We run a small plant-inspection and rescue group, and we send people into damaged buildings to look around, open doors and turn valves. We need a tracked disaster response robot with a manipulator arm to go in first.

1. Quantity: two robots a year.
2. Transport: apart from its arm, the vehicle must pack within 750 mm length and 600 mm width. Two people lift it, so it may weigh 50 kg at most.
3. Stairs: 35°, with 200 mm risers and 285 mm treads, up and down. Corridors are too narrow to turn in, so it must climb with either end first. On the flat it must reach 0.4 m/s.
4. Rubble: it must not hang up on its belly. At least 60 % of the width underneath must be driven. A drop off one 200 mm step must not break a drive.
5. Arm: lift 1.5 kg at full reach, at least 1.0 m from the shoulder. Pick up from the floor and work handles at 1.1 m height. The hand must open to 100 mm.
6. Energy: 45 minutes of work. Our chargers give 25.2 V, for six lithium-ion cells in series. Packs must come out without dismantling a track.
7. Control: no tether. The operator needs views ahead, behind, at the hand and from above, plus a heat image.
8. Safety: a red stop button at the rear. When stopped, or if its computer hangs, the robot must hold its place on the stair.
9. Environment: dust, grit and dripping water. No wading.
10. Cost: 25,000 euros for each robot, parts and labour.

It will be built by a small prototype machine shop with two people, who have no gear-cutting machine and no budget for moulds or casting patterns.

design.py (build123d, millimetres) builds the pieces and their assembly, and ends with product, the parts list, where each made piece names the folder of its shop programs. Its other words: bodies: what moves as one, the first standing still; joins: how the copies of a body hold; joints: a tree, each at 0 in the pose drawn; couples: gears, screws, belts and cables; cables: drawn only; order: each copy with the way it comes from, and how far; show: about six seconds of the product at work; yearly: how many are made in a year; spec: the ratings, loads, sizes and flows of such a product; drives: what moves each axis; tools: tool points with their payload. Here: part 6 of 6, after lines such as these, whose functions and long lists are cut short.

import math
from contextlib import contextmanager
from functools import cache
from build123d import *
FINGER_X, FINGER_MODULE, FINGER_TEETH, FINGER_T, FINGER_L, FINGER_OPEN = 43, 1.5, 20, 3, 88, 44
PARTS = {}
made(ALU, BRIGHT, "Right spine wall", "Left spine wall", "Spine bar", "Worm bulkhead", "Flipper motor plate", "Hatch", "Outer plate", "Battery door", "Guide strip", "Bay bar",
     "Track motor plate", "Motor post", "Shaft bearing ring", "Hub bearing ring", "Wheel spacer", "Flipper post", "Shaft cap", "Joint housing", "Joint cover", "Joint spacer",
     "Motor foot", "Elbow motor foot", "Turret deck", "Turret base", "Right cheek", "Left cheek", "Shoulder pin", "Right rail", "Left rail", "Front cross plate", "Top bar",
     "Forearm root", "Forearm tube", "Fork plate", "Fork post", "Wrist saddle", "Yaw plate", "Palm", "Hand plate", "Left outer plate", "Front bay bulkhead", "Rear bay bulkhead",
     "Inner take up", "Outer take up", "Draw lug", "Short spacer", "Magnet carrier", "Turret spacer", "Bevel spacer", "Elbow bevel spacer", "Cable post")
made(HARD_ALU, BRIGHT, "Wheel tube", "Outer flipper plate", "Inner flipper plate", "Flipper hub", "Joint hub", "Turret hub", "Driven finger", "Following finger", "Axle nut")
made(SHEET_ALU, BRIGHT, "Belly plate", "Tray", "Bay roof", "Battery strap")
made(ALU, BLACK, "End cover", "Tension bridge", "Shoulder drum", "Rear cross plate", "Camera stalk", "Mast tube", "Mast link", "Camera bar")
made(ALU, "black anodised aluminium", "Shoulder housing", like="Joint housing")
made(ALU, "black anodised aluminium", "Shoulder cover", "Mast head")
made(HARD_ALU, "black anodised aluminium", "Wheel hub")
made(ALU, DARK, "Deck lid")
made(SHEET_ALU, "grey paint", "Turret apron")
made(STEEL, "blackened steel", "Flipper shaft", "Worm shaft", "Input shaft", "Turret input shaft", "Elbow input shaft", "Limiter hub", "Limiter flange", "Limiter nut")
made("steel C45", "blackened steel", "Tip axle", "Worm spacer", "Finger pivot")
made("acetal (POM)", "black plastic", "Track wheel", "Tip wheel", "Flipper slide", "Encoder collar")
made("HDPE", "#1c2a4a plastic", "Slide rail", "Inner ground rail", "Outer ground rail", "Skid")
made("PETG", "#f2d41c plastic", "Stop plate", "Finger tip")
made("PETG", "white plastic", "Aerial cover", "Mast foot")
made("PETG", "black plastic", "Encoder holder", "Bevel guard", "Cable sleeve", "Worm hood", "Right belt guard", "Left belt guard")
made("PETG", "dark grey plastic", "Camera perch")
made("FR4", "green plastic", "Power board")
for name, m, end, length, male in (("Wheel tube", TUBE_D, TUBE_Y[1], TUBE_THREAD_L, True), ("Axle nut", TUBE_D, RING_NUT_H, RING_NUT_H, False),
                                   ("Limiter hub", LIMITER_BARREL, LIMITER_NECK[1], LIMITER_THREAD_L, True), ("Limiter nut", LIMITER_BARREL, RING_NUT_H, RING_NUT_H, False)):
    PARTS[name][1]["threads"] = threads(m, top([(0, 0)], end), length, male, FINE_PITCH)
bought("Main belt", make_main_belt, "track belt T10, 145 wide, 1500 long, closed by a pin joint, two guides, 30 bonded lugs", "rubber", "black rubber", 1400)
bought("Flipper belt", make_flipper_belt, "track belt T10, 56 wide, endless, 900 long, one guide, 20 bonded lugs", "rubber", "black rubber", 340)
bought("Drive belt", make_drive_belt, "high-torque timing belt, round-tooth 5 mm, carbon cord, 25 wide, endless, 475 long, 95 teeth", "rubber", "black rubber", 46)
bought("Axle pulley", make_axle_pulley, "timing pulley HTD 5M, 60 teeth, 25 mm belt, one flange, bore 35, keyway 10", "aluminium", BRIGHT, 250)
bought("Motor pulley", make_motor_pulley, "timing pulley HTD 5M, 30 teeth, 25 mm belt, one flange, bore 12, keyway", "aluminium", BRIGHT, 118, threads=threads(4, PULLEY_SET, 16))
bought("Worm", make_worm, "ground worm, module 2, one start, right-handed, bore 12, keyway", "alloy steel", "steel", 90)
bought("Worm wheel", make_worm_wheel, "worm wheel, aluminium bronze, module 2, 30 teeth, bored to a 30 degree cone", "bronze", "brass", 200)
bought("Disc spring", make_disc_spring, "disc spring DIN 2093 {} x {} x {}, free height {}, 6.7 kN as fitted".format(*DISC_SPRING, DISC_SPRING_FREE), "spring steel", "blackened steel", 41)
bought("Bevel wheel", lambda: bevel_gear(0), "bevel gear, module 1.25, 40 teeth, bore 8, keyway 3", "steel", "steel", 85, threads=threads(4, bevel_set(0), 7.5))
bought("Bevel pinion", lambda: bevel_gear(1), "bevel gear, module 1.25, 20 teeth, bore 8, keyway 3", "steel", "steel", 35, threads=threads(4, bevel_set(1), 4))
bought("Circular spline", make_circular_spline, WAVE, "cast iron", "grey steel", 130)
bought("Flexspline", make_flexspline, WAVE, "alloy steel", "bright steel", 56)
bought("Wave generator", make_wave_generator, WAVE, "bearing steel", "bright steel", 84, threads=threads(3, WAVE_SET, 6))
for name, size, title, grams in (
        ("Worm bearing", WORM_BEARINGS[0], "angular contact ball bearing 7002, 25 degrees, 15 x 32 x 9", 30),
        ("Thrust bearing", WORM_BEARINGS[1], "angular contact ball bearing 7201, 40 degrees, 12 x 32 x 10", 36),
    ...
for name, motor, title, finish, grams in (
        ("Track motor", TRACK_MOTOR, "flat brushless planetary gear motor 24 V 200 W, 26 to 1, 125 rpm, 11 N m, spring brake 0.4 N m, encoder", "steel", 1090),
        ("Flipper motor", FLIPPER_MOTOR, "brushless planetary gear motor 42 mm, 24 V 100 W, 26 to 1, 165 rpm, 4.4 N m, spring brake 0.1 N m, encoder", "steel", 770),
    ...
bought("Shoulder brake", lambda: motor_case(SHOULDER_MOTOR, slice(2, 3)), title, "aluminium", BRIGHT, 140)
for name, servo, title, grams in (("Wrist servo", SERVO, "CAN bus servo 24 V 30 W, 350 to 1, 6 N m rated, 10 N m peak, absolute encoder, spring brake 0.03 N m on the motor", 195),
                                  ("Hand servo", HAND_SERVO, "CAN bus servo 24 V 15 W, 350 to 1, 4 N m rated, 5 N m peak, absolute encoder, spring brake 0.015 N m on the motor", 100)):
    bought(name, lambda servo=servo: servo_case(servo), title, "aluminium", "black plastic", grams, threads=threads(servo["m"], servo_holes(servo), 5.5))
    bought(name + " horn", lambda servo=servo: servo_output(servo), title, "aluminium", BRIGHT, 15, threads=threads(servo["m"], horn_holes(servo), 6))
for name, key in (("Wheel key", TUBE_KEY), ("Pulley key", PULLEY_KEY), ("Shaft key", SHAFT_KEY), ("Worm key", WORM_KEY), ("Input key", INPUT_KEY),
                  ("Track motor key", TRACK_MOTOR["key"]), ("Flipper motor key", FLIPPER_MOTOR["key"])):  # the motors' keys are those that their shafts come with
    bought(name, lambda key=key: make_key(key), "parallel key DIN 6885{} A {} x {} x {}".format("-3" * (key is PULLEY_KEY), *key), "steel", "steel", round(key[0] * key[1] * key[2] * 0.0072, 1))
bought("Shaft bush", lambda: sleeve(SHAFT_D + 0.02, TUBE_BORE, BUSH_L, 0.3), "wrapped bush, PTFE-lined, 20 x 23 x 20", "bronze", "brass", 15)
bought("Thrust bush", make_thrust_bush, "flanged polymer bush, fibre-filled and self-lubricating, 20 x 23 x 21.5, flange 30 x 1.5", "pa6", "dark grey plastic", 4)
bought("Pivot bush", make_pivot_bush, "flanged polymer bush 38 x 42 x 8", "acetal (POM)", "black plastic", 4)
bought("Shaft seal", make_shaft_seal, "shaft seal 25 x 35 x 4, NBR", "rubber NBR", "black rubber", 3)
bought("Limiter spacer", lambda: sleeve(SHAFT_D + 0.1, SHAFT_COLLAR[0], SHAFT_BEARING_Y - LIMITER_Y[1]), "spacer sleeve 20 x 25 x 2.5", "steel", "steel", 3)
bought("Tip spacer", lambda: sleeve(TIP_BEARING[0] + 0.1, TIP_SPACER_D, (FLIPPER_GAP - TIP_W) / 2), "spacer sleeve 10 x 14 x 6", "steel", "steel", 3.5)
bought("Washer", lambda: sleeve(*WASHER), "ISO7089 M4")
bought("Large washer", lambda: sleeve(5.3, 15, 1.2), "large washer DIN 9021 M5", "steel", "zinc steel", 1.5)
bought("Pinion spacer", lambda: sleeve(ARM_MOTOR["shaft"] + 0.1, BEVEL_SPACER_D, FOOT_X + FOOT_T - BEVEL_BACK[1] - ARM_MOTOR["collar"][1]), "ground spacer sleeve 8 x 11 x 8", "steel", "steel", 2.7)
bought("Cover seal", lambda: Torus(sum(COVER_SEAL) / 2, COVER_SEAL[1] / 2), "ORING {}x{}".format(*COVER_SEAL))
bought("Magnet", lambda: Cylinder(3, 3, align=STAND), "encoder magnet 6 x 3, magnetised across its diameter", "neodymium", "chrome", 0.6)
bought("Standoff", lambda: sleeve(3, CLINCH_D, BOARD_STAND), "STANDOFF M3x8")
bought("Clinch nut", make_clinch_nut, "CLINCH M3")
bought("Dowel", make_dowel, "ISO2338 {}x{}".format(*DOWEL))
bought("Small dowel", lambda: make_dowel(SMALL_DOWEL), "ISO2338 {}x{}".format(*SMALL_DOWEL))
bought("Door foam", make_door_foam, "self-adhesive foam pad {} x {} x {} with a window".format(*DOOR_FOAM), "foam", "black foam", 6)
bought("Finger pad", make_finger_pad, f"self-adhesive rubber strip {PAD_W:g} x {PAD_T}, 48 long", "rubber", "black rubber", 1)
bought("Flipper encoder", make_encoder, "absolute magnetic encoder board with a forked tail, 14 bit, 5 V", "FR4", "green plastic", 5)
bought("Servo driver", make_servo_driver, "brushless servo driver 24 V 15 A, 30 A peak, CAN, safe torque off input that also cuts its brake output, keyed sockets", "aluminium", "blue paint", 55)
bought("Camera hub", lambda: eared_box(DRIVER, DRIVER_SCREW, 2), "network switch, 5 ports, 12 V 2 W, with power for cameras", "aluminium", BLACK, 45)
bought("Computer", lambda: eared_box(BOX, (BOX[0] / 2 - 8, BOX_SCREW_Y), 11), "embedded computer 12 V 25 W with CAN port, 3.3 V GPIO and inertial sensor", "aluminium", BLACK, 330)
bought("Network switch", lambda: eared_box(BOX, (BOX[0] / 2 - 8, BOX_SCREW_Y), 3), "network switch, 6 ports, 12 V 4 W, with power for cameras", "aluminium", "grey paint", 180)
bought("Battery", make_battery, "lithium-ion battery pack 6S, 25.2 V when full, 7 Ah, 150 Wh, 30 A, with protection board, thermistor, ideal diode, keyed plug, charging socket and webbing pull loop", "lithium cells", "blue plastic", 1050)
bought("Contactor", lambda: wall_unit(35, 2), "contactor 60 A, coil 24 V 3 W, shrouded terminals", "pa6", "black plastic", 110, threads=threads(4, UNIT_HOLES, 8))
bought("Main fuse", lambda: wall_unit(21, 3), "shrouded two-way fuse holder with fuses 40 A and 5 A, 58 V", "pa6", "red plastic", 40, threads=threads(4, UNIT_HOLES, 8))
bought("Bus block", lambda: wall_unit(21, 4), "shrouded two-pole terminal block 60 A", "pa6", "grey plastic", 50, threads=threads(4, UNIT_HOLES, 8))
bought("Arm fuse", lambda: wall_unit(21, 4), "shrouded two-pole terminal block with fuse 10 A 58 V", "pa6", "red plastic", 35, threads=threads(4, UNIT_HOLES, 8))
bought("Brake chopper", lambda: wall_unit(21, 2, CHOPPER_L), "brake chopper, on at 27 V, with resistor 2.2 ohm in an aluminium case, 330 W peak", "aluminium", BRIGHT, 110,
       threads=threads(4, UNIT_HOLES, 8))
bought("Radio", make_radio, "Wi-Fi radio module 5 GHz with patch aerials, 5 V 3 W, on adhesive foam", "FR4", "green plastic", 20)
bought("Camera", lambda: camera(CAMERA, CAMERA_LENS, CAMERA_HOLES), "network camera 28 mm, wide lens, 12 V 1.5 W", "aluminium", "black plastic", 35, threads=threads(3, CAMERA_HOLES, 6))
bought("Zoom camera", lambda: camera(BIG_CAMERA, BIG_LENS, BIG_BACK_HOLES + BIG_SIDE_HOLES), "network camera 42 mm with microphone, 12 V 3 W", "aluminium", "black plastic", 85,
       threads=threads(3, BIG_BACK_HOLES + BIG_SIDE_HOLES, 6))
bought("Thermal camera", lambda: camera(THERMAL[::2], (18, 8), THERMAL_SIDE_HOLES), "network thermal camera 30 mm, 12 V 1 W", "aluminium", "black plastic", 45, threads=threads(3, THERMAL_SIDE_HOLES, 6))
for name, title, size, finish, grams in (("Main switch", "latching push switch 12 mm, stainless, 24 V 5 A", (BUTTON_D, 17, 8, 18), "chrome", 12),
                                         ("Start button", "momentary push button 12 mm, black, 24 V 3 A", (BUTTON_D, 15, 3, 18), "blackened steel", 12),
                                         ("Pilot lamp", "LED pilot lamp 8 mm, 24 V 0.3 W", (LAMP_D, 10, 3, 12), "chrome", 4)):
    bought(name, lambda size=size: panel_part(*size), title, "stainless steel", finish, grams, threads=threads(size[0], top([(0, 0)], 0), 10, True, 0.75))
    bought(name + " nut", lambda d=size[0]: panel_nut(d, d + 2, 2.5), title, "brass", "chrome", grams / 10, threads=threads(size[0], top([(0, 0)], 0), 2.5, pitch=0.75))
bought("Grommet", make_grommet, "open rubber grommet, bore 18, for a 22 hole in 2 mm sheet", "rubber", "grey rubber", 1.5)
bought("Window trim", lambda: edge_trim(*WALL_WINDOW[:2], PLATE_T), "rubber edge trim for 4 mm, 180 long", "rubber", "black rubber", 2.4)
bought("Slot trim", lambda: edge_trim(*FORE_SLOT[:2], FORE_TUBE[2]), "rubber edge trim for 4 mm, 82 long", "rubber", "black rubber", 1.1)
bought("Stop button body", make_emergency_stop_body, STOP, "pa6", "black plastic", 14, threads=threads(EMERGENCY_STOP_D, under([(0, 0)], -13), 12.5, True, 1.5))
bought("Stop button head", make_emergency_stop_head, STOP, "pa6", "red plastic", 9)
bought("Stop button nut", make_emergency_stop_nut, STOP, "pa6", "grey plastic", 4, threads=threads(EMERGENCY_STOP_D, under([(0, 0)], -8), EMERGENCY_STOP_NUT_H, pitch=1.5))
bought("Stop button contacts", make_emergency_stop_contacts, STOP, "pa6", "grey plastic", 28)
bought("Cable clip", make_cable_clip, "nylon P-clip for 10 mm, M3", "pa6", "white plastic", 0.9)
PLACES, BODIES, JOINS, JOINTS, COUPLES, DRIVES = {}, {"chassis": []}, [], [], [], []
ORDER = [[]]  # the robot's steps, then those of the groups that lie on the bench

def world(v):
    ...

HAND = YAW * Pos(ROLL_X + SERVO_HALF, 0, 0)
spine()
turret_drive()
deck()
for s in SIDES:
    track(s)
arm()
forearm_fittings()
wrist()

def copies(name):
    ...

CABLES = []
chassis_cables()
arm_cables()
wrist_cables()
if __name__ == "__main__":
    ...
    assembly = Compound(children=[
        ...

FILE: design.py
        *copies("Joint housing"),  # Joint housing
        *copies("Circular spline"),  # Circular spline
        *copies("Cover seal"),  # Cover seal
        *copies("Turret input shaft"),  # Turret input shaft
        *copies("Input key"),  # Input key
        *copies("Wave generator"),  # Wave generator
        *copies("Set screw M3x5"),  # Set screw M3x5
        *copies("Joint cover"),  # Joint cover
        *copies("Cap screw M3x25"),  # Cap screw M3x25
        *copies("Turret base"),  # Turret base
        *copies("Countersunk screw M4x16"),  # Countersunk screw M4x16
        *copies("Turret deck"),  # Turret deck
        *copies("Countersunk screw M4x14"),  # Countersunk screw M4x14
        *copies("Bevel spacer"),  # Bevel spacer
        *copies("Bevel wheel"),  # Bevel wheel
        *copies("Set screw M4x6"),  # Set screw M4x6
        *copies("Motor foot"),  # Motor foot
        *copies("Arm motor"),  # Arm motor
        *copies("Arm motor shaft"),  # Arm motor shaft
        *copies("Countersunk screw M3x14"),  # Countersunk screw M3x14
        *copies("Pinion spacer"),  # Pinion spacer
        *copies("Bevel pinion"),  # Bevel pinion
        *copies("Cap screw M4x16"),  # Cap screw M4x16
        *copies("Cable post"),  # Cable post
        *copies("Button screw M3x10"),  # Button screw M3x10
        *copies("Stop plate"),  # Stop plate
        *copies("Stop button body"),  # Stop button body
        *copies("Stop button head"),  # Stop button head
        *copies("Stop button nut"),  # Stop button nut
        *copies("Stop button contacts"),  # Stop button contacts
        *copies("Deck lid"),  # Deck lid
        *copies("Clinch nut"),  # Clinch nut
        *copies("Grommet"),  # Grommet
        *copies("Main switch"),  # Main switch
        *copies("Main switch nut"),  # Main switch nut
        *copies("Start button"),  # Start button
        *copies("Start button nut"),  # Start button nut
        *copies("Pilot lamp"),  # Pilot lamp
        *copies("Pilot lamp nut"),  # Pilot lamp nut
        *copies("Radio"),  # Radio
        *copies("Aerial cover"),  # Aerial cover
        *copies("Hatch"),  # Hatch
        *copies("Servo driver"),  # Servo driver
        *copies("Button screw M3x5"),  # Button screw M3x5
        *copies("Slide rail"),  # Slide rail
        *copies("Inner ground rail"),  # Inner ground rail
        *copies("Cap screw M4x10"),  # Cap screw M4x10
        *copies("Track motor plate"),  # Track motor plate
        *copies("Track motor"),  # Track motor
        *copies("Track motor shaft"),  # Track motor shaft
        *copies("Track motor key"),  # Track motor key
        *copies("Motor pulley"),  # Motor pulley
        *copies("Large washer"),  # Large washer
        *copies("Cap screw M5x16"),  # Cap screw M5x16
        *copies("Wheel tube"),  # Wheel tube
        *copies("Thrust bush"),  # Thrust bush
        *copies("Shaft bush"),  # Shaft bush
        *copies("Wheel key"),  # Wheel key
        *copies("Wheel hub"),  # Wheel hub
        *copies("Track wheel"),  # Track wheel
        *copies("Button screw M4x10"),  # Button screw M4x10
        *copies("Wheel spacer"),  # Wheel spacer
        *copies("Pulley key"),  # Pulley key
        *copies("Hexagon bolt M4x16"),  # Hexagon bolt M4x16
        *copies("Drive belt"),  # Drive belt
        *copies("Axle pulley"),  # Axle pulley
        *copies("Short spacer"),  # Short spacer
        *copies("Left belt guard"),  # Left belt guard
        *copies("Tray"),  # Tray
        *copies("Battery strap"),  # Battery strap
        *copies("Computer"),  # Computer
        *copies("Skid"),  # Skid
        *copies("Cap screw M3x16"),  # Cap screw M3x16
        *copies("Bay roof"),  # Bay roof
        *copies("Main belt"),  # Main belt
        *copies("Left outer plate"),  # Left outer plate
        *copies("Hub bearing ring"),  # Hub bearing ring
        *copies("Hub bearing inner ring"),  # Hub bearing inner ring
        *copies("Hub bearing outer ring"),  # Hub bearing outer ring
        *copies("Outer ground rail"),  # Outer ground rail
        *copies("Outer take up"),  # Outer take up
        *copies("Cap screw M5x20"),  # Cap screw M5x20
        *copies("Guide strip"),  # Guide strip
        *copies("Battery"),  # Battery
        *copies("Battery door"),  # Battery door
        *copies("Door foam"),  # Door foam
        *copies("Inner flipper plate"),  # Inner flipper plate
        *copies("Pivot bush"),  # Pivot bush
        *copies("Flipper slide"),  # Flipper slide
        *copies("Flipper post"),  # Flipper post
        *copies("Axle nut"),  # Axle nut
        *copies("Tip wheel"),  # Tip wheel
        *copies("Tip axle"),  # Tip axle
        *copies("Tip bearing inner ring"),  # Tip bearing inner ring
        *copies("Tip bearing outer ring"),  # Tip bearing outer ring
        *copies("Tip spacer"),  # Tip spacer
        *copies("Tension bridge"),  # Tension bridge
        *copies("Hexagon bolt M4x50"),  # Hexagon bolt M4x50
        *copies("Flipper belt"),  # Flipper belt
        *copies("Outer flipper plate"),  # Outer flipper plate
        *copies("Flipper hub"),  # Flipper hub
        *copies("Shaft cap"),  # Shaft cap

        *copies("Countersunk screw M6x16"),  # Countersunk screw M6x16
        *copies("Button screw M5x10"),  # Button screw M5x10
        *copies("Right belt guard"),  # Right belt guard
        *copies("Network switch"),  # Network switch
        *copies("Outer plate"),  # Outer plate
        *copies("Joint hub"),  # Joint hub
        *copies("Joint spacer"),  # Joint spacer
        *copies("Shoulder housing"),  # Shoulder housing
        *copies("Input shaft"),  # Input shaft
        *copies("Shoulder cover"),  # Shoulder cover
        *copies("Right rail"),  # Right rail
        *copies("Top bar"),  # Top bar
        *copies("Countersunk screw M5x16"),  # Countersunk screw M5x16
        *copies("Elbow input shaft"),  # Elbow input shaft
        *copies("Forearm root"),  # Forearm root
        *copies("Forearm tube"),  # Forearm tube
        *copies("Elbow bevel spacer"),  # Elbow bevel spacer
        *copies("Left rail"),  # Left rail
        *copies("Pin bearing inner ring"),  # Pin bearing inner ring
        *copies("Pin bearing outer ring"),  # Pin bearing outer ring
        *copies("Shoulder drum"),  # Shoulder drum
        *copies("Elbow motor foot"),  # Elbow motor foot
        *copies("Countersunk screw M3x16"),  # Countersunk screw M3x16
        *copies("Rear cross plate"),  # Rear cross plate
        *copies("Front cross plate"),  # Front cross plate
        *copies("Camera hub"),  # Camera hub
        *copies("Camera stalk"),  # Camera stalk
        *copies("Right cheek"),  # Right cheek
        *copies("Shoulder motor"),  # Shoulder motor
        *copies("Shoulder motor shaft"),  # Shoulder motor shaft
        *copies("Shoulder brake"),  # Shoulder brake
        *copies("Bevel guard"),  # Bevel guard
        *copies("Countersunk screw M3x30"),  # Countersunk screw M3x30
        *copies("Left cheek"),  # Left cheek
        *copies("Shoulder pin"),  # Shoulder pin
        *copies("Turret apron"),  # Turret apron
        *copies("Cable sleeve"),  # Cable sleeve
        *copies("Button screw M4x8"),  # Button screw M4x8
        *copies("Slot trim"),  # Slot trim
        *copies("Camera perch"),  # Camera perch
        *copies("Zoom camera"),  # Zoom camera
        *copies("Mast foot"),  # Mast foot
        *copies("Mast tube"),  # Mast tube
        *copies("Mast head"),  # Mast head
        *copies("Button screw M4x30"),  # Button screw M4x30
        *copies("Nut M4"),  # Nut M4
        *copies("Mast link"),  # Mast link
        *copies("Nut M5"),  # Nut M5
        *copies("Camera bar"),  # Camera bar
        *copies("Thermal camera"),  # Thermal camera
        *copies("Button screw M4x20"),  # Button screw M4x20
        *copies("Fork plate"),  # Fork plate
        *copies("Fork post"),  # Fork post
        *copies("Wrist saddle"),  # Wrist saddle
        *copies("Wrist servo"),  # Wrist servo
        *copies("Wrist servo horn"),  # Wrist servo horn
        *copies("Countersunk screw M3x12"),  # Countersunk screw M3x12
        *copies("Button screw M3x12"),  # Button screw M3x12
        *copies("Yaw plate"),  # Yaw plate
        *copies("Palm"),  # Palm
        *copies("Hand servo"),  # Hand servo
        *copies("Hand servo horn"),  # Hand servo horn
        *copies("Hand plate"),  # Hand plate
        *copies("Finger pivot"),  # Finger pivot
        *copies("Driven finger"),  # Driven finger
        *copies("Button screw M2.5x8"),  # Button screw M2.5x8
        *copies("Finger tip"),  # Finger tip
        *copies("Finger pad"),  # Finger pad
        *copies("Cap screw M3x45"),  # Cap screw M3x45
        *copies("Nut M3"),  # Nut M3
        *copies("Following finger"),  # Following finger
        *copies("Button screw M5x12"),  # Button screw M5x12
    ])

product = {
    "name": "Tracked rescue robot with arm",
    "yearly": 2,
    "pieces": {name: PARTS[name][1] for name in PLACES},
    "bodies": BODIES,
    "joins": JOINS,
    "joints": JOINTS,
    "couples": COUPLES,
    "drives": DRIVES,
    "tools": [{"on": "Palm-1", "at": world((HAND * Pos(FINGER_X + FINGER_L - 10, 0, 0)).position), "payload_kg": 1.5}],
    "cables": CABLES,
    "order": ORDER[0],
    "show": [
        {"move": {"left track": 180, "right track": 180, "front left flipper": -45, "front right flipper": -45, "rear left flipper": -40, "rear right flipper": -40}, "seconds": 1.5},
        {"move": {"turret": 25, "shoulder": 25, "elbow": -55, "wrist pitch": 30, "wrist yaw": 20, "finger": FINGER_OPEN}, "seconds": 1.5},
        {"move": {"finger": 8}, "seconds": 0.5},
        {"move": {"wrist roll": 180}, "seconds": 1},
        {"move": {"turret": -30, "shoulder": -15, "elbow": 0, "wrist pitch": 0, "wrist yaw": -20, "wrist roll": 0}, "seconds": 1.5}],
    "spec": {"grams": 40000,
             "volts": 25.2, "run_hours": 0.75},
}
